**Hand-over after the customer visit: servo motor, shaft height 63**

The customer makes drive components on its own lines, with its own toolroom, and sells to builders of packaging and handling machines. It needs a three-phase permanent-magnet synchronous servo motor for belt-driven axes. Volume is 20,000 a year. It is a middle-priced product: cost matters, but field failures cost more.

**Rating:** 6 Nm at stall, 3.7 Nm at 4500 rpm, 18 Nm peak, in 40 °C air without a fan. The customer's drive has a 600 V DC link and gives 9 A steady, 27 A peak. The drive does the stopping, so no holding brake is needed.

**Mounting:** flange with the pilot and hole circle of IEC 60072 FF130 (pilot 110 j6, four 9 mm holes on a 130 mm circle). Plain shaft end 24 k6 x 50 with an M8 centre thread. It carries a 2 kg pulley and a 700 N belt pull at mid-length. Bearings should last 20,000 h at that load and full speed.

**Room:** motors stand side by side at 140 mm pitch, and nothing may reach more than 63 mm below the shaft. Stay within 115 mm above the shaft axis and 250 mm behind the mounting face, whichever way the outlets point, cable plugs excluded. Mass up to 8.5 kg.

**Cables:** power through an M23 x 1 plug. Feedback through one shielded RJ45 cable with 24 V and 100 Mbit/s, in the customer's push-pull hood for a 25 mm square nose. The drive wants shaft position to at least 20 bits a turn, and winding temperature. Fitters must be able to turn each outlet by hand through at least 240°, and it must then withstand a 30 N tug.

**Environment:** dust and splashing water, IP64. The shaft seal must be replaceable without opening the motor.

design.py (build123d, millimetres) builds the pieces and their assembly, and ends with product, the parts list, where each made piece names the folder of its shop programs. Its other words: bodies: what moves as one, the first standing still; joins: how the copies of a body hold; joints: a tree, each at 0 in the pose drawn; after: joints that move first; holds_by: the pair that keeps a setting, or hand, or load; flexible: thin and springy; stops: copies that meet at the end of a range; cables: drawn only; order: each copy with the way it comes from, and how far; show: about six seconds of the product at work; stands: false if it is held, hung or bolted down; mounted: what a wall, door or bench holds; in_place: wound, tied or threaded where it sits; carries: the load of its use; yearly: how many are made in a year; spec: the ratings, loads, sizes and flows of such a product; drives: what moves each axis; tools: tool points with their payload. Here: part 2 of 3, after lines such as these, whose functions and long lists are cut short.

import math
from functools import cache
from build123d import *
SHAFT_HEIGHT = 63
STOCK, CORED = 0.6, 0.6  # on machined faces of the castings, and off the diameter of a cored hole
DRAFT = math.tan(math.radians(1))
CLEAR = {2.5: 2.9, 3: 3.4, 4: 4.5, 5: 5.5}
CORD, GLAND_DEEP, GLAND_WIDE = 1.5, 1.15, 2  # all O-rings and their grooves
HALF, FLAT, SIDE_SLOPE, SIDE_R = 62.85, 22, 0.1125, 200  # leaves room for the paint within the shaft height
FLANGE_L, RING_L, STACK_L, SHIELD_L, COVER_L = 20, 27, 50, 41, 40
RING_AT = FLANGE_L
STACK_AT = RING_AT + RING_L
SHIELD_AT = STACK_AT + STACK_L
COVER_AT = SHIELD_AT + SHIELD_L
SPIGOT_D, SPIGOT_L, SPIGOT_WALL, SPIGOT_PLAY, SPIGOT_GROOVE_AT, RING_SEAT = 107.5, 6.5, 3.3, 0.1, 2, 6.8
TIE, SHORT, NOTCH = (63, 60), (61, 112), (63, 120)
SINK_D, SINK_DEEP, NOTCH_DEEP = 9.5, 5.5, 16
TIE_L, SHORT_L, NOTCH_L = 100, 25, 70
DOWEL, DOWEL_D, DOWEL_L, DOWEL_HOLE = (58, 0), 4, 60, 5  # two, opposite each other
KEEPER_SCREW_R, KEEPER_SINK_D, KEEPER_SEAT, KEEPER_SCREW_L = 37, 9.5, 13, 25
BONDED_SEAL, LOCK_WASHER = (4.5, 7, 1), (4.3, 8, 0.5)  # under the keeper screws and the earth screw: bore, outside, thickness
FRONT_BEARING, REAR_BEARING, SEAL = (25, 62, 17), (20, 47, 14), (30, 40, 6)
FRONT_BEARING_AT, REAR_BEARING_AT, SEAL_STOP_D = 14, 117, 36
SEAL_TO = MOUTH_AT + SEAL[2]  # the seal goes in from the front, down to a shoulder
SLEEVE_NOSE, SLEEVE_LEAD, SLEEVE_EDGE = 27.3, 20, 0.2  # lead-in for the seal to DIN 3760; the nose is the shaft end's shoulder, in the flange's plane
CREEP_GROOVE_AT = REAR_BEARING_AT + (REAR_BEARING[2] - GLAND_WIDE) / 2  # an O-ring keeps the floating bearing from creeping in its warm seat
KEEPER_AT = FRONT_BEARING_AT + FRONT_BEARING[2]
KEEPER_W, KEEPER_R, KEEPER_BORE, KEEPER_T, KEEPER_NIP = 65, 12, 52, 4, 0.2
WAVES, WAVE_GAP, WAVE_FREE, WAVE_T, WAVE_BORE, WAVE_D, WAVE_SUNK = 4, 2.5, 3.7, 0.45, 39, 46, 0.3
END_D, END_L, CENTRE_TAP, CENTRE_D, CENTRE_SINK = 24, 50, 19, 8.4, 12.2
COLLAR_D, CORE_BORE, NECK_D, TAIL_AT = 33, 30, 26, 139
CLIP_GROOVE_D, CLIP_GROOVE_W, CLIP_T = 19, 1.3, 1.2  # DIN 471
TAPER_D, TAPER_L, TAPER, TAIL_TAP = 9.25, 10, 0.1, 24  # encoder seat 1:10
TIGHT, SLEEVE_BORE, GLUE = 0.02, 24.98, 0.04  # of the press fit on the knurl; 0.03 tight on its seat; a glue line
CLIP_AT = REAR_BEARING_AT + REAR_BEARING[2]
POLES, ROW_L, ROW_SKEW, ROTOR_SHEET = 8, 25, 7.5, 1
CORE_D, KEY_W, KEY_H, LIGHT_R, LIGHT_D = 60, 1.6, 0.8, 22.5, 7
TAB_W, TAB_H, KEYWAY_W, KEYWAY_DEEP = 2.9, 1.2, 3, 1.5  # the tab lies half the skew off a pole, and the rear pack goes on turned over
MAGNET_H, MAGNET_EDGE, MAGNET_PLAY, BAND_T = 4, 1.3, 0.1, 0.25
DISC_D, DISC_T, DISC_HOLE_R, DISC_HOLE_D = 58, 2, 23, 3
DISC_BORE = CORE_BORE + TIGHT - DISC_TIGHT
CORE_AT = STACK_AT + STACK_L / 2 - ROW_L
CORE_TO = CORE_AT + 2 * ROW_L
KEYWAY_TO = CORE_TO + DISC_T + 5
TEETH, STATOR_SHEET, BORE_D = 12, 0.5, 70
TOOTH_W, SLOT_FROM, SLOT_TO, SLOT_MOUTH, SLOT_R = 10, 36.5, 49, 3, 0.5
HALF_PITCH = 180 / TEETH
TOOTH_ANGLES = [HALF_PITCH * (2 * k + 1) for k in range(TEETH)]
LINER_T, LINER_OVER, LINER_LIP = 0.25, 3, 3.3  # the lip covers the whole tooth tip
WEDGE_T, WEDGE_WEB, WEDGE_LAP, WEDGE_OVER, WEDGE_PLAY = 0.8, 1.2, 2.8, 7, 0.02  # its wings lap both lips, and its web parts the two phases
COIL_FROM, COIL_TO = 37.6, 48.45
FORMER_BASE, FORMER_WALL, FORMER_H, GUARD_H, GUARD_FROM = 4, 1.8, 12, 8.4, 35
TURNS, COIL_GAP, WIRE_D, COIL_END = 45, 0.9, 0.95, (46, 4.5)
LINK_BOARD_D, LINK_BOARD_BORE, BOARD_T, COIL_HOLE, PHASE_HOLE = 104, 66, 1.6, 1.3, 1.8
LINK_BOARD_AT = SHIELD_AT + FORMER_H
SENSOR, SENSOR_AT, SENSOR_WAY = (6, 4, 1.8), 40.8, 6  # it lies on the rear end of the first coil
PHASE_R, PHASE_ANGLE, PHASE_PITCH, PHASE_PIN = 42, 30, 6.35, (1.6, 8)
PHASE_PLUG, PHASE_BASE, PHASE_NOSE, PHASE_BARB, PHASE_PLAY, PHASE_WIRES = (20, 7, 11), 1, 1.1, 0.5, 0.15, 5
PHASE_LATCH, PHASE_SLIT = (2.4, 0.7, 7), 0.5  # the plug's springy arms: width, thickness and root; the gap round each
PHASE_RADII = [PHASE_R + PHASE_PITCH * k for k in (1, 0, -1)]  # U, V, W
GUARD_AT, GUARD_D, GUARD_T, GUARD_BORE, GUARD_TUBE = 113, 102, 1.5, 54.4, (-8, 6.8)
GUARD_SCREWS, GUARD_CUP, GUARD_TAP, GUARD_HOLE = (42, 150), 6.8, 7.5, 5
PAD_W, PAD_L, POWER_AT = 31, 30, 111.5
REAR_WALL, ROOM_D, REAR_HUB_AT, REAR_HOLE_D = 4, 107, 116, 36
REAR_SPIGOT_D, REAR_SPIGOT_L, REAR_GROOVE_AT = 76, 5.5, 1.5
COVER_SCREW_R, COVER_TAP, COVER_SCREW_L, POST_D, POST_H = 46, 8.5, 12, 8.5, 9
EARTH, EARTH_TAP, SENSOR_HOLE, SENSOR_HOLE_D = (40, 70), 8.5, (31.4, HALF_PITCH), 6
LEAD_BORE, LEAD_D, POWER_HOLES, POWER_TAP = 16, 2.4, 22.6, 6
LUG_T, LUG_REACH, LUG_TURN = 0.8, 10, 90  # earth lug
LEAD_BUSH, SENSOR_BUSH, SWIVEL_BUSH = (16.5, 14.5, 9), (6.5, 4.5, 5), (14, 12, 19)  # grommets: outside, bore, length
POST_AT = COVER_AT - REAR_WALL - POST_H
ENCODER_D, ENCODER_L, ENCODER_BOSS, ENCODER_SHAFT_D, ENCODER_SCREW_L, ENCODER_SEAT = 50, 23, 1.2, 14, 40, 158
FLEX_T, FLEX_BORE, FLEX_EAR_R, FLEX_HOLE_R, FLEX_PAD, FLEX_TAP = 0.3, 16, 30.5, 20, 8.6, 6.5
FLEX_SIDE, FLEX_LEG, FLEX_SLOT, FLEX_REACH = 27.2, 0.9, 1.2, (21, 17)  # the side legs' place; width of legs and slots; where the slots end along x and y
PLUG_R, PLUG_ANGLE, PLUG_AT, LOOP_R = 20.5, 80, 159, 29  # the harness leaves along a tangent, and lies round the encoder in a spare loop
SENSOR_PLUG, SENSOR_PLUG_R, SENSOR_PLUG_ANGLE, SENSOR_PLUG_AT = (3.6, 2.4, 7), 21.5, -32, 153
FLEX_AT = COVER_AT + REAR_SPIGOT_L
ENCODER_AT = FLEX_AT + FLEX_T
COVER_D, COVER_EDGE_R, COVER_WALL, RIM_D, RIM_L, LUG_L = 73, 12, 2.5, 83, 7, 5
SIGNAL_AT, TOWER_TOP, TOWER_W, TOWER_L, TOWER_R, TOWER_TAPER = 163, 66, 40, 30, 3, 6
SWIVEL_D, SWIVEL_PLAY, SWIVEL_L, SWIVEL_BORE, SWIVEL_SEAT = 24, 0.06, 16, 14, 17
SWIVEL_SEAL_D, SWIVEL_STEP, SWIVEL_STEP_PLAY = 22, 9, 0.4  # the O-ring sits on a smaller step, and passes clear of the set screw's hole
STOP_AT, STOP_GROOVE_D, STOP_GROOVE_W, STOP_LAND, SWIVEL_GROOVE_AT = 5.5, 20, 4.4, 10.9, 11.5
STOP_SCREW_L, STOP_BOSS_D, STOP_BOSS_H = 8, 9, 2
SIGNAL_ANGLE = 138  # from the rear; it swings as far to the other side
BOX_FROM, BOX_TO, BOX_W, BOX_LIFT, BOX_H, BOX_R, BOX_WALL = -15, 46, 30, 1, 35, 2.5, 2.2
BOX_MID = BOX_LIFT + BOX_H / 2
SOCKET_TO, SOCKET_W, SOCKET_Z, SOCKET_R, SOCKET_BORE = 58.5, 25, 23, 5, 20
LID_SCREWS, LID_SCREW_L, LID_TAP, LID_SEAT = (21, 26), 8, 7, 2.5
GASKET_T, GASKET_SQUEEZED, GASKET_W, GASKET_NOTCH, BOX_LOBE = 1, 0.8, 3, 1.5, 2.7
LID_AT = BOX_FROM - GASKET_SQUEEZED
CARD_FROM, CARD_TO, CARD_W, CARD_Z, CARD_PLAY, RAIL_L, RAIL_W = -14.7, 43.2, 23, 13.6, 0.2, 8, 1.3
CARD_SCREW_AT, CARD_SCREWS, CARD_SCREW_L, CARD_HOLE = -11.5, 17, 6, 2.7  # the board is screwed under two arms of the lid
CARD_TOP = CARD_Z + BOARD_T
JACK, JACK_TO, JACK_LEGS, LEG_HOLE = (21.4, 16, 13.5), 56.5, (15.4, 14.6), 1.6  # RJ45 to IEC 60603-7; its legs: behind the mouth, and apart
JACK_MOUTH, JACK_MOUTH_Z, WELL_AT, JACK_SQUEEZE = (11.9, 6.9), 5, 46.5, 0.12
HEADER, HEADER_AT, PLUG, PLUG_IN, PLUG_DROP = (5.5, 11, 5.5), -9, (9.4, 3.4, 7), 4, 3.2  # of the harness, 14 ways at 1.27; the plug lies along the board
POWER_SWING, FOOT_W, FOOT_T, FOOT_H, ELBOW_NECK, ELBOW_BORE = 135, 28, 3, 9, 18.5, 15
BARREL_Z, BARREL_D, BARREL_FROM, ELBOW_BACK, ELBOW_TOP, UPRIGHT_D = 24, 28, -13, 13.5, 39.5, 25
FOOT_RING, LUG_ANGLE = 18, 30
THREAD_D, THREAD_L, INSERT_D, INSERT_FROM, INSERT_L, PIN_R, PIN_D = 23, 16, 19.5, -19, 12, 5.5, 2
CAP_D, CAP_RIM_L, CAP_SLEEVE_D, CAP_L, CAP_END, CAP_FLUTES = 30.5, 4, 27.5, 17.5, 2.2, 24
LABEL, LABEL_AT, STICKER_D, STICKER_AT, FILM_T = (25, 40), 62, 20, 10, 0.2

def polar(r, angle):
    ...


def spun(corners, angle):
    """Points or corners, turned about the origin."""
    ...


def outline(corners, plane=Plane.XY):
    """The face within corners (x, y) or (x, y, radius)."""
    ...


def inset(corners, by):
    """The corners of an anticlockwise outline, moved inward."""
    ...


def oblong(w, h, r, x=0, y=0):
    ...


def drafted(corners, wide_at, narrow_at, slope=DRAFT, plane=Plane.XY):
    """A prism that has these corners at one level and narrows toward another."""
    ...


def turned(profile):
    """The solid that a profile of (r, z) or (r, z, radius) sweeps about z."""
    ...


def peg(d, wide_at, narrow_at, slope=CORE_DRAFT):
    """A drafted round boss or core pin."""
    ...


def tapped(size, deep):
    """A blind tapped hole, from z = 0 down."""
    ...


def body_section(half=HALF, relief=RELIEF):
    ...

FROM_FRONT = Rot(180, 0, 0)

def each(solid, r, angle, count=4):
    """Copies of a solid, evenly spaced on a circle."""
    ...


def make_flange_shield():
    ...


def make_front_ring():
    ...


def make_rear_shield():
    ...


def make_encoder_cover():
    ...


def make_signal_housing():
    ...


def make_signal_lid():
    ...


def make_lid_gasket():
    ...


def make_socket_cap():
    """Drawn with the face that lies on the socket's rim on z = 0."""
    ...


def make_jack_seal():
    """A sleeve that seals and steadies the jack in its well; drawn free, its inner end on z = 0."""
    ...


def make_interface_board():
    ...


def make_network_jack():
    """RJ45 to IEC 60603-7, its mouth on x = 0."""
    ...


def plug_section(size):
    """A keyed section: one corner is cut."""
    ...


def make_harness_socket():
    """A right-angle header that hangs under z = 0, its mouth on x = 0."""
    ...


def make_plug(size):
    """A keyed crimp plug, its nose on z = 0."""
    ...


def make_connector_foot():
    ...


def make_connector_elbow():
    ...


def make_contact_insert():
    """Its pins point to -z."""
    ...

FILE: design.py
def make_connector_cap():
    """Drawn with its closed end on z = 0."""
    grip = THREAD_D / 2 - 0.3
    with BuildPart() as cap:
        add(turned([(0, 0), (CAP_D / 2 - 0.15, 0, 1), (CAP_D / 2, CAP_RIM_L), (CAP_SLEEVE_D / 2 + 0.1, CAP_RIM_L), (CAP_SLEEVE_D / 2 - 0.1, CAP_L), (grip + 0.7, CAP_L), (grip + 0.2, CAP_L - 0.8),
                    (grip, CAP_END + 3), (grip, CAP_END), (0, CAP_END)]))
        add(turned([(5.5, -1), (8.5, -1), (7.6, 0.3), (6.4, 0.3)]), mode=Mode.SUBTRACT)
        with PolarLocations(CAP_D / 2 + 0.6, CAP_FLUTES, 180 / CAP_FLUTES):
            add(peg(2.4, -0.5, CAP_RIM_L + 0.5), mode=Mode.SUBTRACT)
    return cap.part


def tooth_edge(x, gap):
    """How far from a tooth's middle line, at x along it, a point lies that is gap short of the slot's middle."""
    return x * math.tan(math.radians(HALF_PITCH)) - gap / math.cos(math.radians(HALF_PITCH))


def slot_corners():
    """One slot, about the x axis and open toward the bore."""
    flank = [(BORE_D / 2 - 3, tooth_edge(BORE_D / 2 - 3, SLOT_MOUTH / 2), 0), (SLOT_FROM, tooth_edge(SLOT_FROM, SLOT_MOUTH / 2), 0.3), (SLOT_FROM, TOOTH_W / 2, SLOT_R), (SLOT_TO, TOOTH_W / 2, SLOT_R)]
    low = spun(flank, -HALF_PITCH)
    return low + [(SLOT_TO / math.cos(math.radians(HALF_PITCH)), 0, SLOT_R)] + [(x, -y, r) for x, y, r in low[::-1]]


def sheet_holes():
    """Places and diameters of the holes in a stator sheet."""
    ties = [(polar(r, angle + 90 * k), CLEAR[5]) for r, angle in (TIE, NOTCH) for k in range(4)]
    return ties + [(polar(DOWEL[0], DOWEL[1] + 180 * k), DOWEL_D + 0.1) for k in range(2)]


def make_stator_sheet():
    with BuildPart() as sheet:
        with BuildSketch():
            add(outline(body_section()))
            # bore, slots and holes
            Circle(BORE_D / 2, mode=Mode.SUBTRACT)
            with PolarLocations(0, TEETH):
                add(outline(slot_corners()), mode=Mode.SUBTRACT)
            for place, d in sheet_holes():
                with Locations(place):
                    Circle(d / 2, mode=Mode.SUBTRACT)
        extrude(amount=STATOR_SHEET)
    return sheet.part


def liner_corners():
    """The liner's outer face, which lies on the slot's wall, from lip to lip."""
    (x, y), = spun([(SLOT_FROM, TOOTH_W / 2 + LINER_LIP)], -HALF_PITCH)
    return [(x, y, 0), *slot_corners()[2:-2], (x, -y, 0)]


def make_slot_liner():
    outer = liner_corners()
    (x, y), = spun([(SLOT_FROM + LINER_T, TOOTH_W / 2 + LINER_LIP)], -HALF_PITCH)
    inner = [(x, y, 0), *inset(outer, LINER_T)[1:-1], (x, -y, 0)]
    with BuildPart() as liner:
        extrude(outline(outer + inner[::-1]), STACK_L + 2 * LINER_OVER, (0, 0, 1))
    return liner.part


def wedge_corners():
    """A T across the slot: two wings on the liner's lips, and a web between the coils."""
    under, tip = SLOT_FROM + LINER_T + WEDGE_PLAY, TOOTH_W / 2 + LINER_LIP - WEDGE_LAP
    end = (SLOT_TO - LINER_T) / math.cos(math.radians(HALF_PITCH)) - 0.3
    low = [*spun([(under, tip), (under + WEDGE_T, tip), (under + WEDGE_T, tooth_edge(under + WEDGE_T, WEDGE_WEB / 2))], -HALF_PITCH), (end, -WEDGE_WEB / 2)]
    return [(under / math.cos(math.radians(HALF_PITCH)), 0), *low, *[(x, -y) for x, y in low[::-1]]]


def make_slot_wedge():
    """Closes the slot and parts its two phases."""
    with BuildPart() as wedge:
        extrude(outline(wedge_corners()), STACK_L + 2 * WEDGE_OVER, (0, 0, 1))
    return wedge.part


def make_coil_former():
    """A ring with a cap and a guard for each tooth."""
    twelve = lambda flat, r: [(*polar(flat / math.cos(math.radians(HALF_PITCH)), 2 * HALF_PITCH * k), r) for k in range(TEETH)]
    guard = 2 * tooth_edge(GUARD_FROM, SLOT_MOUTH / 2)
    with BuildPart() as former:
        add(drafted(twelve(SLOT_TO + FORMER_WALL, 10), 0, FORMER_H, 0.6 * DRAFT))
        add(drafted(inset(twelve(SLOT_TO, SLOT_R), -0.6 * DRAFT * FORMER_H), FORMER_H, 0, 0.6 * DRAFT), mode=Mode.SUBTRACT)
        with PolarLocations(0, TEETH, HALF_PITCH):
            add(drafted(oblong(SLOT_FROM - GUARD_FROM, guard, 0.4, (SLOT_FROM + GUARD_FROM) / 2), 0, GUARD_H, 0.6 * DRAFT))
            cap = [(TOOTH_W / 2, 0), (TOOTH_W / 2 - 0.03, FORMER_BASE, 1), (0.03 - TOOTH_W / 2, FORMER_BASE, 1), (-TOOTH_W / 2, 0)]
            add(Solid.extrude(outline(cap, Plane.YZ.offset(SLOT_FROM - 0.5)), (SLOT_TO - SLOT_FROM + 1, 0, 0)))
    return former.part


def coil_depth(x):
    """How thick the winding lies, at x along its tooth."""
    return tooth_edge(x, COIL_GAP) - TOOTH_W / 2 - LINER_T


def make_coil():
    """The turns round one tooth as one solid, with both ends of the wire; z = 0 is the stack's middle."""
    w, h = TOOTH_W + 2 * LINER_T, STACK_L + 2 * FORMER_BASE
    with BuildPart() as coil:
        for x in (COIL_FROM, COIL_TO):
            depth = coil_depth(x)
            with BuildSketch(Plane.YZ.offset(x)):
                RectangleRounded(w + 2 * depth, h + 2 * depth, 1 + depth)
        loft(ruled=True)
        with BuildSketch(Plane.YZ):
            RectangleRounded(w, h, 1)
        extrude(amount=SLOT_TO, mode=Mode.SUBTRACT)
        with BuildSketch(Plane.XY.offset(h / 2 + 2)):
            with Locations((COIL_END[0], 0)), GridLocations(0, 2 * COIL_END[1], 1, 2):
                Circle(WIRE_D / 2)
        extrude(amount=FORMER_H + BOARD_T + 1 - FORMER_BASE - 2)
    return coil.part


def coil_ends(angle):
    """Where the start and the end of one tooth's wire come through the connection board."""
    return spun([(COIL_END[0], -COIL_END[1]), COIL_END], angle)


def make_connection_board():
    with BuildPart() as board:
        with BuildSketch():
            Circle(LINK_BOARD_D / 2)
            Circle(LINK_BOARD_BORE / 2, mode=Mode.SUBTRACT)
            with Locations(*(end for angle in TOOTH_ANGLES for end in coil_ends(angle))):
                Circle(COIL_HOLE / 2, mode=Mode.SUBTRACT)
            with Locations(*(polar(r, PHASE_ANGLE) for r in PHASE_RADII)):
                Circle(PHASE_HOLE / 2, mode=Mode.SUBTRACT)
            with Locations(polar(*SENSOR_HOLE)):
                Circle(SENSOR_WAY / 2, mode=Mode.SUBTRACT)
        extrude(amount=BOARD_T)
    return board.part


def make_temperature_sensor():
    with BuildPart() as sensor:
        Box(*SENSOR, align=(Align.CENTER, Align.CENTER, Align.MIN))
        fillet(sensor.edges().filter_by(Axis.X), 0.4)
    return sensor.part


def make_phase_header():
    """Its base stands on z = 0."""
    d, length = PHASE_PIN
    with BuildPart() as header:
        Box(*PHASE_PLUG[:2], PHASE_BASE, align=(Align.CENTER, Align.CENTER, Align.MIN))
        with GridLocations(PHASE_PITCH, 0, 3, 1):
            add(turned([(0, -BOARD_T - 0.8), (d / 2, -BOARD_T - 0.8), (d / 2, length - 1), (d / 4, length), (0, length)]))
    return header.part


def phase_window(play):
    """The plug's keyed section, and the guard's window round it."""
    x, y = PHASE_PLUG[0] / 2 + play, PHASE_PLUG[1] / 2 + play
    return [(x, -y, 0.5), (x, y - 2, 0.5), (x - 2, y, 0.5), (-x, y, 0.5), (-x, -y, 0.5)]


def make_phase_plug():
    """It latches in the guard's window, between a collar and the barbs of four springy arms; z = 0 is the guard's front face."""
    y, (w, t, root) = PHASE_PLUG[1] / 2, PHASE_LATCH
    arm = [(y - t, root), (y - t, -PHASE_NOSE), (y, -PHASE_NOSE), (y + PHASE_BARB, -0.05), (y, -0.05), (y, root)]
    with BuildPart() as plug:
        add(drafted(phase_window(0), -PHASE_NOSE, PHASE_PLUG[2] - PHASE_NOSE, 0))
        add(drafted(oblong(PHASE_PLUG[0] - 6, PHASE_PLUG[1] + 2.5, 0.5), GUARD_T + 0.05, GUARD_T + 1.5, 0))
        with GridLocations(PHASE_PITCH, 0, 2, 1), PolarLocations(0, 2):
            add(drafted(oblong(w + 2 * PHASE_SLIT, y, 0, 0, 1.5 * y - t - PHASE_SLIT), -PHASE_NOSE, root, 0), mode=Mode.SUBTRACT)
            add(Solid.extrude(outline(arm, Plane.YZ.offset(-w / 2)), (w, 0, 0)))
        with Locations(Pos(0, 0, -PHASE_NOSE) * FROM_FRONT), GridLocations(PHASE_PITCH, 0, 3, 1):
            CounterSinkHole(PHASE_PIN[0] / 2, PHASE_PIN[0], PHASE_PIN[1], 90)
    return plug.part


def guard_cores():
    """What the mould's front half forms behind the disc's face: the two cups for the screws."""
    seat = POST_AT - GUARD_AT
    return each(peg(GUARD_CUP, 0, seat - GUARD_T, DRAFT), *GUARD_SCREWS, 2)


def make_lead_guard():
    """A disc behind the connection board, on a tube that laps the bearing's hub; z = 0 is its front face."""
    (front, rear), seat, tube = GUARD_TUBE, POST_AT - GUARD_AT, GUARD_BORE + 2 * GUARD_T - 0.2
    with BuildPart() as guard:
        add([peg(GUARD_D, 0, GUARD_T, DRAFT), peg(tube, 0, front, DRAFT), peg(tube + 0.2, 0, rear, DRAFT)])
        add(each(peg(GUARD_CUP + 2 * GUARD_T, 0, seat, DRAFT), *GUARD_SCREWS, 2))
        add([peg(GUARD_BORE, rear, front, DRAFT), *guard_cores()], mode=Mode.SUBTRACT)
        add(each(peg(CLEAR[3] + 0.05, seat, seat - GUARD_T, DRAFT), *GUARD_SCREWS, 2), mode=Mode.SUBTRACT)
        add(each(peg(GUARD_HOLE, GUARD_T, 0, DRAFT), *SENSOR_HOLE, 1), mode=Mode.SUBTRACT)
        add(each(drafted(phase_window(PHASE_PLAY), GUARD_T, 0), PHASE_R, PHASE_ANGLE, 1), mode=Mode.SUBTRACT)
    return guard.part


def make_earth_lug():
    with BuildPart() as lug:
        with BuildSketch():
            Circle(4)
            Rectangle(7, 3.4, align=(Align.MIN, Align.CENTER))
            Circle(2.15, mode=Mode.SUBTRACT)
        extrude(amount=LUG_T)
        with BuildSketch(Plane.YZ.offset(5)):
            with Locations((0, 1.8)):
                Circle(1.8)
        extrude(amount=LUG_REACH - 5)
    return lug.part


def make_grommet(outside, bore, length):
    with BuildPart() as grommet:
        add(turned(ring_profile(bore, outside, length, 0.3)))
    return grommet.part


def shaft_profile():
    """The shaft's outside as (r, z), from its front end to its rear."""
    end, seat, collar, core, neck, tail = END_D / 2 + 0.004, FRONT_BEARING[0] / 2 + 0.005, COLLAR_D / 2, (CORE_BORE + TIGHT) / 2, NECK_D / 2, REAR_BEARING[0] / 2 + 0.004
    return [(end - 0.6, -END_L), (end, 0.6 - END_L), (end, 0), (seat, 1.5), (seat, KEEPER_AT), (collar - 0.3, KEEPER_AT), (collar, KEEPER_AT + 0.3),
            (collar, CORE_AT - DISC_T), (core, CORE_AT - DISC_T), (core, CORE_TO + DISC_T + 1), (neck, CORE_TO + DISC_T + 5), (neck, REAR_BEARING_AT), (tail, REAR_BEARING_AT),
            (tail, TAIL_AT - 1), (tail - 0.5, TAIL_AT)]


def make_shaft():
    cone = (CENTRE_SINK - CENTRE_D) / 2 / math.tan(math.radians(30))
    with BuildPart() as shaft:
        add(turned([(0, -END_L), *shaft_profile(), (0, TAIL_AT)]))
        with Locations(Pos(0, 0, -END_L) * FROM_FRONT):
            add(tapped(8, CENTRE_TAP), mode=Mode.SUBTRACT)
            CounterSinkHole(CENTRE_D / 2, CENTRE_SINK / 2, cone + 2.7, 60)
        # groove for the retaining ring, and the encoder's seat
        with Locations((0, 0, CLIP_AT)):
            add(peg(NECK_D, 0, CLIP_GROOVE_W, 0) - peg(CLIP_GROOVE_D, 0, CLIP_GROOVE_W, 0), mode=Mode.SUBTRACT)
        with Locations((0, 0, TAIL_AT)):
            add(peg(TAPER_D, 0, -TAPER_L, TAPER / 2), mode=Mode.SUBTRACT)
            add(tapped(5, TAIL_TAP), mode=Mode.SUBTRACT)
        # keyway for the tabs of the rotor sheets; it runs out at the neck
        with BuildSketch(Plane.YZ.offset(CORE_BORE / 2 - KEYWAY_DEEP)):
            with Locations((0, (CORE_AT + KEYWAY_TO) / 2)):
                SlotCenterToCenter(KEYWAY_TO - CORE_AT, KEYWAY_W, 90)
        extrude(amount=2 * KEYWAY_DEEP, mode=Mode.SUBTRACT)
    return shaft.part


def ring_profile(bore, outside, length, edge):
    a, b = bore / 2, outside / 2
    return [(a + edge, 0), (b - edge, 0), (b, edge), (b, length - edge), (b - edge, length), (a + edge, length), (a, length - edge), (a, edge)]


def sleeve_profile():
    """The sleeve's section, from the inner edge of its nose round its outside."""
    a, b, nose, length = SLEEVE_BORE / 2, SEAL[0] / 2, SLEEVE_NOSE / 2, FRONT_BEARING_AT
    lead = (b - nose) / math.tan(math.radians(SLEEVE_LEAD))
    return [(a + SLEEVE_EDGE, 0), (nose, 0), (b, lead), (b, length - 0.5), (b - 0.5, length), (a + 0.5, length), (a, length - 0.5), (a, SLEEVE_EDGE)]


def make_seal_sleeve():
    with BuildPart() as sleeve:
        add(turned(sleeve_profile()))
    return sleeve.part


def rotor_corners():
    """The rotor sheet's outline: an arc under each magnet, and a rib between two."""
    r, w = CORE_D / 2, KEY_W / 2
    root, span = math.sqrt(r**2 - w**2), math.radians(180 / POLES) - math.asin(w / r)
    pole = [(r / math.cos(span), 0, r - 0.05), *spun([(root, -w), (r + KEY_H, -w, 0.5), (r + KEY_H, w, 0.5), (root, w)], 180 / POLES)]
    return [corner for k in range(POLES) for corner in spun(pole, ROW_SKEW / 2 + 360 / POLES * k)]


def make_rotor_sheet():
    with BuildPart() as sheet:
        with BuildSketch():
            add(outline(rotor_corners()))
            Circle(CORE_BORE / 2, mode=Mode.SUBTRACT)
            add(outline(oblong(2 * TAB_H, TAB_W, 0.5, CORE_BORE / 2)))
            with PolarLocations(LIGHT_R, POLES, ROW_SKEW / 2):
                Circle(LIGHT_D / 2, mode=Mode.SUBTRACT)
        extrude(amount=ROTOR_SHEET)
    return sheet.part


def make_balance_disc():
    """Its holes take the balancing putty."""
    with BuildPart() as disc:
        with BuildSketch():
            Circle(DISC_D / 2)
            Circle(DISC_BORE / 2, mode=Mode.SUBTRACT)
            with PolarLocations(DISC_HOLE_R, POLES, 180 / POLES):
                Circle(DISC_HOLE_D / 2, mode=Mode.SUBTRACT)
        extrude(amount=DISC_T)
    return disc.part


def magnet_arc(edge_r, middle_r):
    """Three points of an arc across one pole, from rib to rib."""
    off = KEY_W / 2 + MAGNET_PLAY
    (x, y), = spun([(math.sqrt(edge_r**2 - off**2), -off)], 180 / POLES)
    return (x, -y), (middle_r, 0), (x, y)


def make_magnet():
    """Crowned against cogging."""
    r = CORE_D / 2
    with BuildPart() as magnet:
        with BuildSketch():
            with BuildLine():
                back = ThreePointArc(*magnet_arc(r + GLUE, r + GLUE))
                crown = ThreePointArc(*magnet_arc(r + MAGNET_EDGE, r + MAGNET_H))
                Line(back @ 0, crown @ 0)
                Line(back @ 1, crown @ 1)
            make_face()
        extrude(amount=ROW_L)
    return magnet.part


def make_rotor_band():
    """Glass tape, and the resin that fills the valleys between the magnets."""
    r = CORE_D / 2
    with BuildPart() as band:
        with BuildSketch():
            with BuildLine():
                arc = magnet_arc(r + MAGNET_EDGE + GLUE, r + MAGNET_H + GLUE)
                for k in range(POLES):
                    here, after = spun(arc, 360 / POLES * k), spun(arc, 360 / POLES * (k + 1))
                    ThreePointArc(*here)
                    Line(here[2], after[0])
            poles = make_face(mode=Mode.PRIVATE)
            Circle(r + MAGNET_H + BAND_T)
            add(poles, mode=Mode.SUBTRACT)
        extrude(amount=ROW_L)
    return band.part


def keeper_corners():
    """A square with a screw in each corner, which keeps clear of the coil ends."""
    return spun(oblong(KEEPER_W, KEEPER_W, KEEPER_R), 45)


def make_bearing_keeper():
    with BuildPart() as keeper:
        with BuildSketch():
            add(outline(keeper_corners()))
            Circle(KEEPER_BORE / 2, mode=Mode.SUBTRACT)
            with PolarLocations(KEEPER_SCREW_R, 4):
                Circle(2, mode=Mode.SUBTRACT)  # M4
        extrude(amount=KEEPER_T)
    return keeper.part


def ball_track(bore, outside, width, play):
    """The room that a bearing's balls run through."""
    return Solid.make_torus((bore + outside) / 4, 0.29 * (outside - bore) / 2 + play, Plane.XY.offset(width / 2))


def make_inner_ring(bore, outside, width):
    """Of a ball bearing to ISO 15."""
    with BuildPart() as ring:
        add(turned(ring_profile(bore, bore + 0.32 * (outside - bore), width, 0.5)))
        add(ball_track(bore, outside, width, 0.02), mode=Mode.SUBTRACT)
    return ring.part


def make_outer_ring(bore, outside, width):
    """With its balls and seals."""
    a, b, lip = (bore + 0.32 * (outside - bore)) / 2 + 0.2, outside / 2, outside / 2 - 4
    with BuildPart() as ring:
        add(turned([(a, 0.5), (lip, 0.5), (lip, 0), (b - 0.5, 0), (b, 0.5), (b, width - 0.5), (b - 0.5, width), (lip, width), (lip, width - 0.5), (a, width - 0.5)]))
        add(ball_track(bore, outside, width, 0))
    return ring.part


def make_lip_seal():
    """DIN 3760 form AS, its back on z = 0. Both lips are drawn free; the room between them is packed with grease."""
    a, b, w = SEAL[0] / 2, SEAL[1] / 2, SEAL[2]
    with BuildPart() as seal:
        add(turned([(a + 0.3, 0), (b - 0.4, 0), (b, 0.7), (b, w), (b - 1.5, w), (b - 1.5, 1.5), (a + 1.8, 1.5), (a + 1.8, w - 0.8), (a + 0.7, w - 0.8),
                    (a - 0.25, w - 2), (a + 0.9, 1.7), (a + 0.8, 1), (a - 0.08, 0.3)]))
    return seal.part


def make_wave_washer():
    """Drawn a little into the bearing that it presses."""
    rise, steps = (WAVE_GAP + WAVE_SUNK - WAVE_T) / 2, 12
    section = lambda k: outline(oblong((WAVE_D - WAVE_BORE) / 2, WAVE_T, 0, (WAVE_D + WAVE_BORE) / 4, WAVE_T / 2 + rise * (1 - math.cos(2 * math.pi * k / steps))), Plane.XZ).rotate(Axis.Z, 360 / WAVES * k / steps)
    with BuildPart() as washer:
        with PolarLocations(0, WAVES):
            add(Solid.make_loft([section(k).outer_wire() for k in range(steps + 1)]))
    return washer.part


def make_retaining_ring():
    """DIN 471."""
    with BuildPart() as clip:
        with BuildSketch():
            with Locations((-0.6, 0)):
                Circle(CLIP_GROOVE_D / 2 + 2)
            with Locations((CLIP_GROOVE_D / 2 + 1.6, 0)), GridLocations(0, 6, 1, 2):
                Circle(2)
                Circle(1, mode=Mode.SUBTRACT)
            Circle(CLIP_GROOVE_D / 2, mode=Mode.SUBTRACT)
            Rectangle(20, 2.4, align=(Align.MIN, Align.CENTER), mode=Mode.SUBTRACT)
        extrude(amount=CLIP_T)
    return clip.part


def flexure_corners():
    """The flexure's outline: a frame of thin legs, with two ears for the rear shield and two pads for the encoder."""
    x, y, w = FLEX_SIDE + FLEX_LEG / 2, FLEX_HOLE_R + FLEX_LEG / 2, FLEX_PAD / 2
    quarter = [(FLEX_EAR_R + 3.5, w, 3), (x, w, 0.8), (x, y, 2.5), (w, y, 0.8), (w, FLEX_HOLE_R + w, 3)]
    half = quarter + [(-a, b, r) for a, b, r in quarter[::-1]]
    return half + spun(half, 180)


def flexure_slots():
    """Four slots free the legs from the stiff plate between them: the side legs give along x, the others along y."""
    r, w, y = FLEX_SLOT / 2 - 0.05, FLEX_PAD / 2, FLEX_HOLE_R - FLEX_LEG / 2
    side = oblong(FLEX_SLOT, 2 * FLEX_REACH[1], r, FLEX_SIDE - (FLEX_LEG + FLEX_SLOT) / 2)
    half = [(w + FLEX_SLOT, FLEX_HOLE_R - w - FLEX_SLOT, 2.2), (w + FLEX_SLOT, y - FLEX_SLOT, 0.3), (FLEX_REACH[0], y - FLEX_SLOT, r), (FLEX_REACH[0], y, r), (w, y, 1.2), (w, FLEX_HOLE_R - w, 1)]
    hat = half + [(-a, b, c) for a, b, c in half[::-1]]
    return [spun(slot, angle) for slot in (side, hat) for angle in (0, 180)]


def make_flexure():
    with BuildPart() as flexure:
        with BuildSketch():
            add(outline(flexure_corners()))
            add([outline(slot) for slot in flexure_slots()], mode=Mode.SUBTRACT)
            Circle(FLEX_BORE / 2, mode=Mode.SUBTRACT)
            for r, angle in ((FLEX_EAR_R, 0), (FLEX_HOLE_R, 90)):
                with PolarLocations(r, 2, angle):
                    Circle(CLEAR[3] / 2, mode=Mode.SUBTRACT)
        extrude(amount=FLEX_T)
    return flexure.part


ENCODER_PLUG = Rot(0, 0, PLUG_ANGLE) * Plane((PLUG_R, 0, PLUG_AT - ENCODER_AT), (0, 0, 1), (0, -1, 0)).location  # in the encoder: the floor of its socket
ENCODER_SENSOR_PLUG = Rot(0, 0, SENSOR_PLUG_ANGLE) * Plane((SENSOR_PLUG_R, 0, SENSOR_PLUG_AT - ENCODER_AT), (0, 0, 1), (0, 1, 0)).location  # and that of the Pt1000's


def make_encoder_body():
    """Its two feet stand on z = 0."""
    with BuildPart() as body:
        add(turned([(ENCODER_SHAFT_D / 2 + 0.1, ENCODER_BOSS), (ENCODER_D / 2, ENCODER_BOSS), (ENCODER_D / 2, ENCODER_BOSS + ENCODER_L, 2), (ENCODER_SHAFT_D / 2 + 0.1, ENCODER_BOSS + ENCODER_L)]))
        with PolarLocations(FLEX_HOLE_R, 2, 90):
            add(peg(7, 0, ENCODER_BOSS, 0))
            Hole(1.5, 7)
        for place, size, outward in ((ENCODER_PLUG, PLUG, -1), (ENCODER_SENSOR_PLUG, SENSOR_PLUG, 1)):
            with Locations(place):
                add(Solid.extrude(plug_section(size), (0, 0, size[2])), mode=Mode.SUBTRACT)
                add(drafted(oblong(size[0] + 2, 12, 0, 0, outward * (5.5 - size[1] / 2)), PLUG_IN, ENCODER_D / 2, 0), mode=Mode.SUBTRACT)
    return body.part


def make_encoder_shaft():
    """z = 0 is the mouth of the motor shaft's taper."""
    tip, seat, end, r = 0.5 - TAPER_L, ENCODER_SEAT - TAIL_AT, ENCODER_AT + ENCODER_BOSS + ENCODER_L - TAIL_AT, ENCODER_SHAFT_D / 2
    with BuildPart() as shaft:
        add(turned([(CLEAR[5] / 2, tip), ((TAPER_D + TAPER * tip) / 2, tip), ((TAPER_D + TAPER * 2) / 2, 2), (r, 2), (r, end), (SINK_D / 2, end), (SINK_D / 2, seat), (CLEAR[5] / 2, seat)]))
    return shaft.part


def make_rating_label():
    with BuildPart() as label:
        with BuildSketch():
            RectangleRounded(*LABEL, 1)
        extrude(amount=FILM_T)
    return label.part


def make_sticker():
    with BuildPart() as sticker:
        Cylinder(STICKER_D / 2, FILM_T, align=(Align.CENTER, Align.CENTER, Align.MIN))
    return sticker.part


def make_o_ring(bore):
    with BuildPart() as ring:
        Torus((bore + CORD) / 2, CORD / 2)
    return ring.part


def make_cap_screw(size, length):
    """ISO 4762."""
    head, key = {2.5: (4.5, 2), 3: (5.5, 2.5), 4: (7, 3), 5: (8.5, 4)}[size]
    r, edge = size / 2, size / 10
    with BuildPart() as screw:
        add(turned([(0, -length), (r - edge, -length), (r, edge - length), (r, 0), (head / 2, 0), (head / 2, size - edge), (head / 2 - edge, size), (0, size)]))
        with BuildSketch(Plane.XY.offset(size)):
            RegularPolygon(key / 2, 6, major_radius=False)
        extrude(amount=-0.55 * size, mode=Mode.SUBTRACT)
    return screw.part


def make_button_screw():
    """ISO 7380, M3 x 8."""
    with BuildPart() as screw:
        add(turned([(0, -8), (1.15, -8), (1.5, -7.65), (1.5, 0), (2.85, 0), (2.85, 0.25), (2.3, 1.25, 2), (1.2, 1.65), (0, 1.65)]))
        with BuildSketch(Plane.XY.offset(1.65)):
            RegularPolygon(1, 6, major_radius=False)
        extrude(amount=-1.1, mode=Mode.SUBTRACT)
    return screw.part


def make_set_screw():
    """ISO 4026, M4."""
    with BuildPart() as screw:
        add(turned([(0, -STOP_SCREW_L), (1.52, -STOP_SCREW_L), (2, 0.48 - STOP_SCREW_L), (2, 0), (0, 0)]))
        with BuildSketch():
            RegularPolygon(1, 6, major_radius=False)
        extrude(amount=-2.5, mode=Mode.SUBTRACT)
    return screw.part


def make_washer(bore, outside, thickness):
    """Without its lip or teeth."""
    with BuildPart() as washer:
        with BuildSketch():
            Circle(outside / 2)
            Circle(bore / 2, mode=Mode.SUBTRACT)
        extrude(amount=thickness)
    return washer.part


def make_dowel():
    """ISO 2338."""
    with BuildPart() as dowel:
        Cylinder(DOWEL_D / 2, DOWEL_L, align=(Align.CENTER, Align.CENTER, Align.MIN))
        chamfer(dowel.edges().filter_by(GeomType.CIRCLE), 0.4)
    return dowel.part


def station(x, turn=0, r=0):
    """A place on the motor's axis, turned about it, and moved out by r."""
    return Pos(x, 0, SHAFT_HEIGHT) * Plane.YZ.location * Rot(0, 0, turn) * Pos(r, 0)


def circle_of(x, r, angle, count=4):
    return [station(x, angle + 360 / count * k, r) for k in range(count)]


POWER = Pos(POWER_AT, 0, SHAFT_HEIGHT + HALF)
SIGNAL = Pos(SIGNAL_AT, 0, SHAFT_HEIGHT + TOWER_TOP) * Rot(0, 0, SIGNAL_ANGLE)
ALONG_X = Plane.YZ.location
CARD_PLUG = SIGNAL * Pos(HEADER_AT - PLUG_IN, 0, CARD_Z - PLUG_DROP) * ALONG_X
SENSOR_SEAT = station(SHIELD_AT + FORMER_BASE + coil_depth(SENSOR_AT) + GLUE, HALF_PITCH, SENSOR_AT) * Rot(0, -HALF_PITCH, 0)
EARTH_LUG = station(POST_AT, EARTH[1], EARTH[0]) * Rot(0, 0, LUG_TURN) * FROM_FRONT
ROWS = [(CORE_AT, ROW_SKEW / 2), (CORE_AT + ROW_L, -ROW_SKEW / 2)]
STATOR_SHEETS, ROW_SHEETS = round(STACK_L / STATOR_SHEET), round(ROW_L / ROTOR_SHEET)
FLANGE_RING, COVER_RING, SWIVEL_RING = (round(d - 2 * GLAND_DEEP - 0.2, 1) for d in (SPIGOT_D, REAR_SPIGOT_D, SWIVEL_SEAL_D))
CREEP_RING = REAR_BEARING[1] - 0.5

if __name__ == "__main__":
    stator_sheet, rotor_sheet, disc, magnet, band = make_stator_sheet(), make_rotor_sheet(), make_balance_disc(), make_magnet(), make_rotor_band()
    liner, wedge, former, coil, dowel, plug = make_slot_liner(), make_slot_wedge(), make_coil_former(), make_coil(), make_dowel(), make_plug(PLUG)
    screw = cache(make_cap_screw)
    assembly = Compound(children=[
        station(0) * make_flange_shield(),  # Flange shield-1
        station(RING_AT) * make_front_ring(),  # Front ring-1
        *[station(STACK_AT + STATOR_SHEET * k) * stator_sheet for k in range(STATOR_SHEETS)],  # Stator sheet
        *[place * dowel for place in circle_of(STACK_AT - DOWEL_HOLE, *DOWEL, 2)],  # Dowel
        *[place * liner for place in circle_of(STACK_AT - LINER_OVER, 0, 0, TEETH)],  # Slot liner
        station(STACK_AT) * FROM_FRONT * former,  # Coil former-1
        station(SHIELD_AT) * former,  # Coil former-2
        *[station(STACK_AT + STACK_L / 2, angle) * coil for angle in TOOTH_ANGLES],  # Coil
        *[place * wedge for place in circle_of(STACK_AT - WEDGE_OVER, 0, 0, TEETH)],  # Slot wedge
        SENSOR_SEAT * make_temperature_sensor(),  # Temperature sensor-1

        station(LINK_BOARD_AT) * make_connection_board(),  # Connection board-1
        station(LINK_BOARD_AT + BOARD_T, PHASE_ANGLE, PHASE_R) * make_phase_header(),  # Phase header-1
        station(GUARD_AT, PHASE_ANGLE, PHASE_R) * make_phase_plug(),  # Phase plug-1
        station(GUARD_AT) * make_lead_guard(),  # Lead guard-1
        *[place * FROM_FRONT * screw(3, 8) for place in circle_of(POST_AT - GUARD_T, *GUARD_SCREWS, 2)],  # Guard screw
        station(SHIELD_AT) * make_rear_shield(),  # Rear shield-1
        POWER * Pos(0, 0, -LEAD_BUSH[2]) * make_grommet(*LEAD_BUSH),  # Lead grommet-1
        station(COVER_AT - REAR_WALL, SENSOR_HOLE[1], SENSOR_HOLE[0]) * make_grommet(*SENSOR_BUSH),  # Sensor grommet-1
        EARTH_LUG * make_earth_lug(),  # Earth lug-1
        EARTH_LUG * Pos(0, 0, LUG_T) * make_washer(*LOCK_WASHER),  # Earth washer-1
        EARTH_LUG * Pos(0, 0, LUG_T + LOCK_WASHER[2]) * screw(4, 8),  # Earth screw-1
        *[place * FROM_FRONT * screw(5, NOTCH_L) for place in circle_of(RING_AT + NOTCH_DEEP, *NOTCH)],  # Notch screw
        *[place * FROM_FRONT * screw(5, TIE_L) for place in circle_of(SINK_DEEP, *TIE)],  # Tie screw
        *[place * FROM_FRONT * screw(5, SHORT_L) for place in circle_of(SINK_DEEP, *SHORT)],  # Flange screw
        station(FLANGE_L + SPIGOT_GROOVE_AT + GLAND_WIDE / 2) * make_o_ring(FLANGE_RING),  # Flange O-ring-1
        station(SEAL_TO) * FROM_FRONT * make_lip_seal(),  # Lip seal-1
        station(0) * make_shaft(),  # Shaft-1
        station(0) * make_seal_sleeve(),  # Seal sleeve-1
        *[station(CORE_AT + ROTOR_SHEET * k) * rotor_sheet for k in range(ROW_SHEETS)],  # Rotor sheet
        *[station(CORE_AT + ROW_L + ROTOR_SHEET * (k + 1)) * FROM_FRONT * rotor_sheet for k in range(ROW_SHEETS)],  # Rotor sheet
        *[station(x) * disc for x in (CORE_AT - DISC_T, CORE_TO)],  # Balance disc
        *[place * magnet for x, turn in ROWS for place in circle_of(x, 0, turn, POLES)],  # Magnet
        *[station(x, turn) * band for x, turn in ROWS],  # Rotor band
        station(FRONT_BEARING_AT) * make_inner_ring(*FRONT_BEARING),  # Front bearing inner ring-1
        station(FRONT_BEARING_AT) * make_outer_ring(*FRONT_BEARING),  # Front bearing outer ring-1
        station(KEEPER_AT) * make_bearing_keeper(),  # Bearing keeper-1
        *[place * FROM_FRONT * make_washer(*BONDED_SEAL) for place in circle_of(KEEPER_SEAT, KEEPER_SCREW_R, 0)],  # Bonded washer
        *[place * FROM_FRONT * screw(4, KEEPER_SCREW_L) for place in circle_of(KEEPER_SEAT - BONDED_SEAL[2], KEEPER_SCREW_R, 0)],  # Keeper screw
        station(REAR_BEARING_AT) * make_inner_ring(*REAR_BEARING),  # Rear bearing inner ring-1
        station(REAR_BEARING_AT) * make_outer_ring(*REAR_BEARING),  # Rear bearing outer ring-1
        station(CLIP_AT) * make_retaining_ring(),  # Retaining ring-1
        station(CLIP_AT - WAVE_SUNK) * make_wave_washer(),  # Wave washer-1
        station(CREEP_GROOVE_AT + GLAND_WIDE / 2) * make_o_ring(CREEP_RING),  # Bearing O-ring-1
        station(ENCODER_AT) * make_encoder_body(),  # Encoder body-1
        station(TAIL_AT) * make_encoder_shaft(),  # Encoder shaft-1
        station(ENCODER_SEAT) * screw(5, ENCODER_SCREW_L),  # Encoder screw-1
        station(FLEX_AT) * make_flexure(),  # Flexure-1
        *[place * FROM_FRONT * screw(3, 6) for place in circle_of(FLEX_AT, FLEX_HOLE_R, 90, 2)],  # Flexure screw
        *[place * screw(3, 6) for place in circle_of(ENCODER_AT, FLEX_EAR_R, 0, 2)],  # Flexure screw
        station(ENCODER_AT) * ENCODER_PLUG * plug,  # Harness plug-1
        station(ENCODER_AT) * ENCODER_SENSOR_PLUG * make_plug(SENSOR_PLUG),  # Sensor plug-1
        station(COVER_AT + REAR_GROOVE_AT + GLAND_WIDE / 2) * make_o_ring(COVER_RING),  # Cover O-ring-1
        station(COVER_AT) * make_encoder_cover(),  # Encoder cover-1
        *[place * screw(4, COVER_SCREW_L) for place in circle_of(COVER_AT + LUG_L, COVER_SCREW_R, 45)],  # Cover screw
        Pos(SIGNAL_AT + STOP_GROOVE_D / 2 + STOP_SCREW_L, 0, SHAFT_HEIGHT + TOWER_TOP - STOP_AT) * ALONG_X * make_set_screw(),  # Swivel screw-1
        SIGNAL * make_signal_housing(),  # Signal housing-1
        SIGNAL * Pos(0, 0, -SWIVEL_GROOVE_AT - GLAND_WIDE / 2) * make_o_ring(SWIVEL_RING),  # Swivel O-ring-1
        SIGNAL * Pos(0, 0, -SWIVEL_L) * make_grommet(*SWIVEL_BUSH),  # Swivel grommet-1
        SIGNAL * Pos(0, 0, CARD_Z) * make_interface_board(),  # Interface board-1
        *[SIGNAL * Pos(CARD_SCREW_AT, 0, CARD_Z) * place * FROM_FRONT * screw(2.5, CARD_SCREW_L) for place in GridLocations(0, CARD_SCREWS, 1, 2)],  # Board screw
        SIGNAL * Pos(JACK_TO, 0, CARD_TOP) * make_network_jack(),  # Network jack-1
        SIGNAL * Pos(WELL_AT, 0) * ALONG_X * make_jack_seal(),  # Jack seal-1
        SIGNAL * Pos(HEADER_AT, 0, CARD_Z) * make_harness_socket(),  # Harness socket-1
        CARD_PLUG * plug,  # Harness plug-2
        SIGNAL * Pos((BOX_FROM + LID_AT - GASKET_T) / 2, 0) * ALONG_X * make_lid_gasket(),  # Lid gasket-1
        SIGNAL * Pos(LID_AT, 0) * make_signal_lid(),  # Signal lid-1
        *[SIGNAL * Pos(LID_AT - LID_SEAT, 0, BOX_MID) * ALONG_X * place * FROM_FRONT * screw(2.5, LID_SCREW_L) for place in GridLocations(*LID_SCREWS, 2, 2)],  # Lid screw
        SIGNAL * Pos(SOCKET_TO, 0, SOCKET_Z) * ALONG_X * make_socket_cap(),  # Socket cap-1
        POWER * Pos(0, 0, GLAND_DEEP / 2) * make_o_ring(FOOT_RING),  # Connector O-ring-1
        POWER * make_connector_foot(),  # Connector foot-1
        *[POWER * Pos(0, 0, FOOT_T) * place * make_button_screw() for place in GridLocations(POWER_HOLES, POWER_HOLES, 2, 2)],  # Connector screw
        POWER * make_connector_elbow(),  # Connector elbow-1
        POWER * Pos(INSERT_FROM, 0, BARREL_Z) * ALONG_X * make_contact_insert(),  # Contact insert-1
        POWER * Pos(BARREL_FROM - THREAD_L - CAP_END, 0, BARREL_Z) * ALONG_X * make_connector_cap(),  # Connector cap-1
        Pos(LABEL_AT, 0, SHAFT_HEIGHT + HALF) * make_rating_label(),  # Rating label-1
        Pos(STICKER_AT, 0, SHAFT_HEIGHT + HALF - DRAFT * (STICKER_AT + STOCK)) * Rot(0, 1, 0) * make_sticker(),  # Sticker-1
    ])


def copies(name, count, first=1):
    return [f"{name}-{k}" for k in range(first, first + count)]


def put(names, way, travel):
    return {"put": [names] if isinstance(names, str) else names, "from": list(way), "travel": travel}


def point(body, place, way):
    """A cable's point, from (across, up, station) about the motor's axis."""
    return [body, list((station(0) * Pos(*place)).position), [way[2], way[0], way[1]]]


def power_lead(colour, start, rise, pin):
    """From its start, up through the rear shield at rise (across, station), round the elbow to a pin of the insert."""
    y, z = polar(PIN_R, pin)
    return {"d": LEAD_D, "finish": colour + " silicone", "through": [
        *start, point("frame", (rise[0], ROOM_D / 2 + 1, rise[1]), (0, 1, 0)), point("frame", (rise[0], HALF, rise[1]), (0, 1, 0)),
        point("power elbow", (y * 0.8, HALF + BARREL_Z + z - 10, POWER_AT + 3 + z * 0.3), (0, 1, 0)),
        point("power elbow", (y, HALF + BARREL_Z + z, POWER_AT + INSERT_FROM + INSERT_L), (0, 0, -1))]}


def at_plug(plug, along, out, way):
    """A cable's point before one of the encoder's plugs, leaving it or going in."""
    place = station(ENCODER_AT) * plug
    return ["frame", list((place * Pos(along, 0, out)).position), list(Plane(place).z_dir * way)]


def in_loop(angle, at):
    return point("frame", (*polar(LOOP_R, angle), at), (*polar(1, angle - 90), 0))


def phase_start(r, angle):
    """Sideways out of the phase plug, and round behind the guard as far as angle."""
    (x, y), = spun([(r, PHASE_PLUG[1] / 2)], PHASE_ANGLE)
    at = GUARD_AT + PHASE_WIRES
    return [point("frame", (x, y, at), (*polar(1, PHASE_ANGLE + 90), 0)), point("frame", (*polar(r - 1, angle), at - 0.5), (*polar(1, angle + 90), 0))]


def in_box(x, z, way):
    """A cable's point in the signal housing."""
    return ["signal housing", list((SIGNAL * Pos(x, 0, z)).position), list(way)]


FRONT, REAR, UP, DOWN = (-1, 0, 0), (1, 0, 0), (0, 0, 1), (0, 0, -1)
SOCKET_WAY, LID_WAY = (*polar(1, SIGNAL_ANGLE), 0), (*polar(-1, SIGNAL_ANGLE), 0)
PAINT = "#2b2d2e paint"  # anthracite
SHEETS, ROTOR_SHEETS, COILS, LINERS, MAGNETS = copies("Stator sheet", STATOR_SHEETS), copies("Rotor sheet", 2 * ROW_SHEETS), copies("Coil", TEETH), copies("Slot liner", TEETH), copies("Magnet", 2 * POLES)
ENCODER = "optical incremental encoder, 2048 sin/cos periods with C/D tracks and index, 5 V 0.5 W, 1:10 taper shaft"
CONNECTOR = "rotatable angled power receptacle, size 1, M23 x 1, 630 V 28 A, with friction swivel"
PHASE_CONNECTOR = "keyed power connector, 3 ways at 6.35, 600 V 20 A, 200 C"
WEDGES, PACKS = copies("Slot wedge", TEETH), {"front pack": ROTOR_SHEETS[:ROW_SHEETS], "rear pack": ROTOR_SHEETS[ROW_SHEETS:]}

product = {
    "name": "Synchronous servo motor, shaft height 63, 6 Nm, 4500 rpm",
    "yearly": 20000,
    "pieces": {
        "Flange shield": {"folder": "flange_shield", "material": "aluminium A380", "finish": "aluminium"},
        "Front ring": {"folder": "front_ring", "material": "aluminium A380", "finish": PAINT},
        # The stack is gauged under pressure to 50 +-0.25, a sheet more or less, before it is welded: the bearings' preload stays within 100 to 150 N
        "Stator sheet": {"folder": "stator_sheet", "material": "electrical steel M400-50A", "finish": PAINT},  # fully annealed, with core plate C5 on both faces
        "Slot liner": {"folder": "slot_liner", "material": "PET", "finish": "#e8dcb5 plastic"},
        "Slot wedge": {"folder": "slot_wedge", "material": "PPS-GF40", "finish": "#7a5a32 plastic"},
        "Lead guard": {"folder": "lead_guard", "material": "PPS-GF40", "finish": "black plastic"},
        "Coil former": {"folder": "coil_former", "material": "bakelite", "finish": "#3a2e26 plastic"},  # glass-filled phenolic for a winding at 140 C
        "Connection board": {"folder": "connection_board", "material": "FR4", "finish": "green"},
        "Rear shield": {"folder": "rear_shield", "material": "aluminium A380", "finish": PAINT},
        "Shaft": {"folder": "shaft", "material": "steel C45", "finish": "polished steel"},
        "Seal sleeve": {"folder": "seal_sleeve", "material": "bearing steel 100Cr6", "finish": "polished steel"},
        "Rotor sheet": {"folder": "rotor_sheet", "material": "steel DC01", "finish": "steel"},
        "Balance disc": {"folder": "balance_disc", "material": "steel DC01", "finish": "steel"},  # it grows with the shaft, and so stays tight when the rotor is hot
        "Bearing keeper": {"folder": "bearing_keeper", "material": "mild steel S235", "finish": "zinc steel"},
        "Flexure": {"folder": "flexure", "material": "stainless spring steel 301", "finish": "stainless steel", "flexible": True},
        "Encoder cover": {"folder": "encoder_cover", "material": "aluminium A380", "finish": PAINT},
        "Signal housing": {"folder": "signal_housing", "material": "zinc", "finish": PAINT},
        "Signal lid": {"folder": "signal_lid", "material": "zinc", "finish": PAINT},
        "Lid gasket": {"folder": "lid_gasket", "material": "rubber NBR", "finish": "black rubber"},
        "Interface board": {"folder": "interface_board", "material": "FR4", "finish": "green"},
        "Jack seal": {"folder": "jack_seal", "material": "silicone", "finish": "black rubber"},
        "Socket cap": {"folder": "socket_cap", "material": "TPE", "finish": "#8d8d8d plastic"},
        "Connector cap": {"folder": "connector_cap", "material": "TPE", "finish": "#262626 plastic"},
        "Rating label": {"folder": "rating_label", "material": "PET", "finish": "#d8d6d0 plastic"},
        "Sticker": {"folder": "sticker", "material": "PET", "finish": "#c8402e plastic"},
        "Coil": {"bought": f"enamelled copper winding wire {WIRE_D}, grade 2, class 200, {TURNS} turns", "material": "copper", "finish": "copper", "grams": 45},
        "Magnet": {"bought": "NdFeB arc magnet N38UH, 22.3 x 25 x 4, nickel-plated", "material": "neodymium", "finish": "nickel", "grams": 13.5},
        "Rotor band": {"bought": "glass banding tape 0.25 x 12 with epoxy resin", "material": "glass fibre", "finish": "#d8d2a8 plastic", "grams": 10},
        "Temperature sensor": {"bought": "Pt1000 winding temperature sensor, bead and both leads double-sleeved: reinforced insulation to IEC 61800-5-1, tested at 4 kV", "material": "polyimide", "finish": "#b5651d plastic", "grams": 0.2},
        "Front bearing inner ring": {"bought": "BEARING 6305"}, "Front bearing outer ring": {"bought": "BEARING 6305"},
        "Rear bearing inner ring": {"bought": "BEARING 6204"}, "Rear bearing outer ring": {"bought": "BEARING 6204"},
        "Wave washer": {"bought": f"wave spring washer {WAVE_BORE} x {WAVE_D} x {WAVE_T} for a 6204 bearing, {WAVES} waves, free height {WAVE_FREE}, 125 N at {WAVE_GAP}",
                        "material": "spring steel", "finish": "blackened steel", "grams": 2, "flexible": True},
        "Retaining ring": {"bought": "retaining ring (circlip) DIN 471 20 x 1.2", "material": "spring steel", "finish": "blackened steel", "grams": 1.3, "flexible": True},
        "Lip seal": {"bought": "radial shaft lip seal DIN 3760 AS 30 x 40 x 6 with dust lip, FKM, greased between its lips", "material": "rubber FKM", "finish": "black rubber", "grams": 8},
        "Encoder body": {"bought": ENCODER, "material": "aluminium", "finish": "aluminium", "grams": 95,
                         "threads": [{"male": False, "d": 3, "pitch": 0.5, "from": [0, y, 0], "to": [0, y, 7]} for y in (FLEX_HOLE_R, -FLEX_HOLE_R)]},
        "Encoder shaft": {"bought": ENCODER, "material": "stainless steel", "finish": "stainless steel", "grams": 25},
        "Connector foot": {"bought": CONNECTOR, "material": "zinc", "finish": PAINT, "grams": 18},
        "Connector elbow": {"bought": CONNECTOR, "material": "zinc", "finish": "#3a3c3c paint", "grams": 70},
        "Contact insert": {"bought": "M23 power insert with 6 crimp pins, 630 V 28 A", "material": "PA6", "finish": "#9a1c22 plastic", "grams": 10},
        "Network jack": {"bought": "shielded RJ45 socket with magnetics and 24 V contacts, potted, 125 C", "material": "brass", "finish": "nickel", "grams": 5},
        "Harness socket": {"bought": "keyed right-angle box header socket, 14 ways, 1.27 pitch, 125 C", "material": "PA6", "finish": "black plastic", "grams": 0.5},
        "Harness plug": {"bought": "keyed crimp plug, 14 ways, 1.27 pitch, 125 C", "material": "PA6", "finish": "white plastic", "grams": 0.4},
        "Sensor plug": {"bought": "keyed crimp plug, 2 ways, 1.27 pitch, 125 C", "material": "PA6", "finish": "white plastic", "grams": 0.1},
        "Phase header": {"bought": f"pin header of a {PHASE_CONNECTOR}", "material": "PPS-GF40", "finish": "black plastic", "grams": 0.8},
        "Phase plug": {"bought": f"panel-mount crimp plug with side entry of a {PHASE_CONNECTOR}", "material": "PPS-GF40", "finish": "#b08a50 plastic", "grams": 3},
        "Earth lug": {"bought": "crimp ring terminal M4, 1.5 mm2", "material": "copper", "finish": "tin", "grams": 0.7},
        **{f"{name} grommet": {"bought": f"silicone sleeve grommet {d:g} x {bore:g} x {length:g}", "material": "silicone", "finish": "black rubber", "grams": grams}
           for name, (d, bore, length), grams in (("Lead", LEAD_BUSH, 0.4), ("Sensor", SENSOR_BUSH, 0.1), ("Swivel", SWIVEL_BUSH, 1.1))},
        "Bonded washer": {"bought": "bonded sealing washer 4.5 x 7 x 1, steel with an FKM lip", "material": "steel", "finish": "zinc steel", "grams": 0.15},
        "Earth washer": {"bought": "serrated lock washer DIN 6798 A 4.3", "material": "spring steel", "finish": "zinc steel", "grams": 0.14},
        # Every screw but the earth screw has a locking patch to DIN 267-28, which is not drawn
        "Dowel": {"bought": f"ISO2338 {DOWEL_D}x{DOWEL_L}"},
        "Notch screw": {"bought": f"ISO4762 M5x{NOTCH_L}", "finish": PAINT},
        "Tie screw": {"bought": f"ISO4762 M5x{TIE_L}", "finish": "zinc steel"},
        "Flange screw": {"bought": f"ISO4762 M5x{SHORT_L}", "finish": "zinc steel"},
        "Keeper screw": {"bought": f"ISO4762 M4x{KEEPER_SCREW_L}", "finish": "blackened steel"},
        "Earth screw": {"bought": "ISO4762 M4x8"},
        "Guard screw": {"bought": "ISO4762 M3x8"},
        "Board screw": {"bought": f"ISO4762 M2.5x{CARD_SCREW_L}", "finish": "zinc steel"},
        "Encoder screw": {"bought": f"ISO4762 M5x{ENCODER_SCREW_L}"},
        "Flexure screw": {"bought": "ISO4762 M3x6"},
        "Cover screw": {"bought": f"ISO4762 M4x{COVER_SCREW_L}", "finish": PAINT},
        "Swivel screw": {"bought": f"ISO4026 M4x{STOP_SCREW_L}"},
        "Lid screw": {"bought": f"ISO4762 M2.5x{LID_SCREW_L}", "finish": "blackened steel"},
        "Connector screw": {"bought": "ISO7380 M3x8", "finish": "blackened steel"},
        **{f"{name} O-ring": {"bought": f"ORING {bore:g}x{CORD}", "material": "rubber FKM"}
           for name, bore in (("Flange", FLANGE_RING), ("Cover", COVER_RING), ("Swivel", SWIVEL_RING), ("Connector", FOOT_RING), ("Bearing", CREEP_RING))},
    },
    "bodies": {
        "frame": ["Flange shield-1"],
        "rotor": ["Shaft-1", "Seal sleeve-1", *ROTOR_SHEETS, *copies("Balance disc", 2), *MAGNETS, *copies("Rotor band", 2), "Front bearing inner ring-1", "Rear bearing inner ring-1",
                  "Retaining ring-1", "Encoder shaft-1", "Encoder screw-1"],
        "power elbow": ["Connector elbow-1", "Contact insert-1", "Connector cap-1"],
        "signal housing": ["Signal housing-1", "Swivel O-ring-1", "Swivel grommet-1", "Interface board-1", "Network jack-1", "Harness socket-1", "Harness plug-2", "Lid gasket-1", "Signal lid-1",
                           *copies("Lid screw", 4), *copies("Board screw", 2), "Jack seal-1", "Socket cap-1"],
    },
    "joins": [
        *[[a, b, "weld"] for a, b in zip(SHEETS, SHEETS[1:])],  # TIG, along the four corner reliefs
        *[[dowel, "Rear shield-1", "press"] for dowel in copies("Dowel", 2)],  # m6 in H7, and shut in by two blind holes
        ["Front ring-1", SHEETS[0], "glue"], ["Rear shield-1", SHEETS[-1], "glue"],  # liquid flange sealant; the screws carry the load
        *[[liner, coil, "glue"] for liner, coil in zip(LINERS, COILS)], *[[wedge, liner, "glue"] for wedge, liner in zip(WEDGES, LINERS)],  # impregnating resin
        *[[coil, former, "tie"] for coil in COILS for former in copies("Coil former", 2)],
        *[[coil, "Connection board-1", "solder"] for coil in COILS],
        ["Temperature sensor-1", "Coil-1", "glue"], ["Phase header-1", "Connection board-1", "solder"], ["Phase plug-1", "Lead guard-1", "snap"],
        *[[a, b, "glue"] for pack in PACKS.values() for a, b in zip(pack, pack[1:])],  # dots of adhesive, cured on a keyed mandrel
        *[[piece, "Shaft-1", "press"] for piece in [*ROTOR_SHEETS, *copies("Balance disc", 2), "Seal sleeve-1", "Front bearing inner ring-1", "Rear bearing inner ring-1"]],  # core and discs on a knurl
        *[[magnet, ROTOR_SHEETS[ROW_SHEETS * (k // POLES) + ROW_SHEETS // 2], "glue"] for k, magnet in enumerate(MAGNETS)],
        *[[f"Rotor band-{1 + k // POLES}", magnet, "glue"] for k, magnet in enumerate(MAGNETS)],
        ["Retaining ring-1", "Shaft-1", "snap"], ["Lip seal-1", "Flange shield-1", "press"],  # the seal is sold 0.2 over the size that is drawn
        ["Lead grommet-1", "Rear shield-1", "press"], ["Sensor grommet-1", "Rear shield-1", "press"], ["Swivel grommet-1", "Signal housing-1", "press"],
        ["Harness plug-1", "Encoder body-1", "press"], ["Harness plug-2", "Harness socket-1", "press"], ["Sensor plug-1", "Encoder body-1", "press"],  # plugged in and latched
        ["Network jack-1", "Interface board-1", "solder"], ["Harness socket-1", "Interface board-1", "solder"],
        ["Contact insert-1", "Connector elbow-1", "press"],  # latched
        ["Connector cap-1", "Connector elbow-1", "press"], ["Socket cap-1", "Signal housing-1", "press"], ["Jack seal-1", "Signal housing-1", "press"],
        ["Rating label-1", SHEETS[round((LABEL_AT - STACK_AT) / STATOR_SHEET)], "glue"], ["Sticker-1", "Flange shield-1", "glue"],
    ],
    "joints": [
        {"name": "shaft", "type": "hinge", "on": "frame", "moves": "rotor", "at": [FRONT_BEARING_AT, 0, SHAFT_HEIGHT], "axis": [1, 0, 0]},
        {"name": "power swivel", "type": "hinge", "on": "frame", "moves": "power elbow", "at": list((POWER * Pos(0, 0, FOOT_H / 2)).position), "axis": [0, 0, 1],
         "range": [-POWER_SWING, POWER_SWING], "after": {"signal swivel": 90 - SIGNAL_ANGLE}, "holds_by": ["Connector foot-1", "Connector elbow-1"]},
        {"name": "signal swivel", "type": "hinge", "on": "frame", "moves": "signal housing", "at": list((SIGNAL * Pos(0, 0, -SWIVEL_L / 2)).position), "axis": [0, 0, 1],
         "range": [-2 * SIGNAL_ANGLE, 0], "holds_by": ["Swivel screw-1", "Signal housing-1"]},
    ],
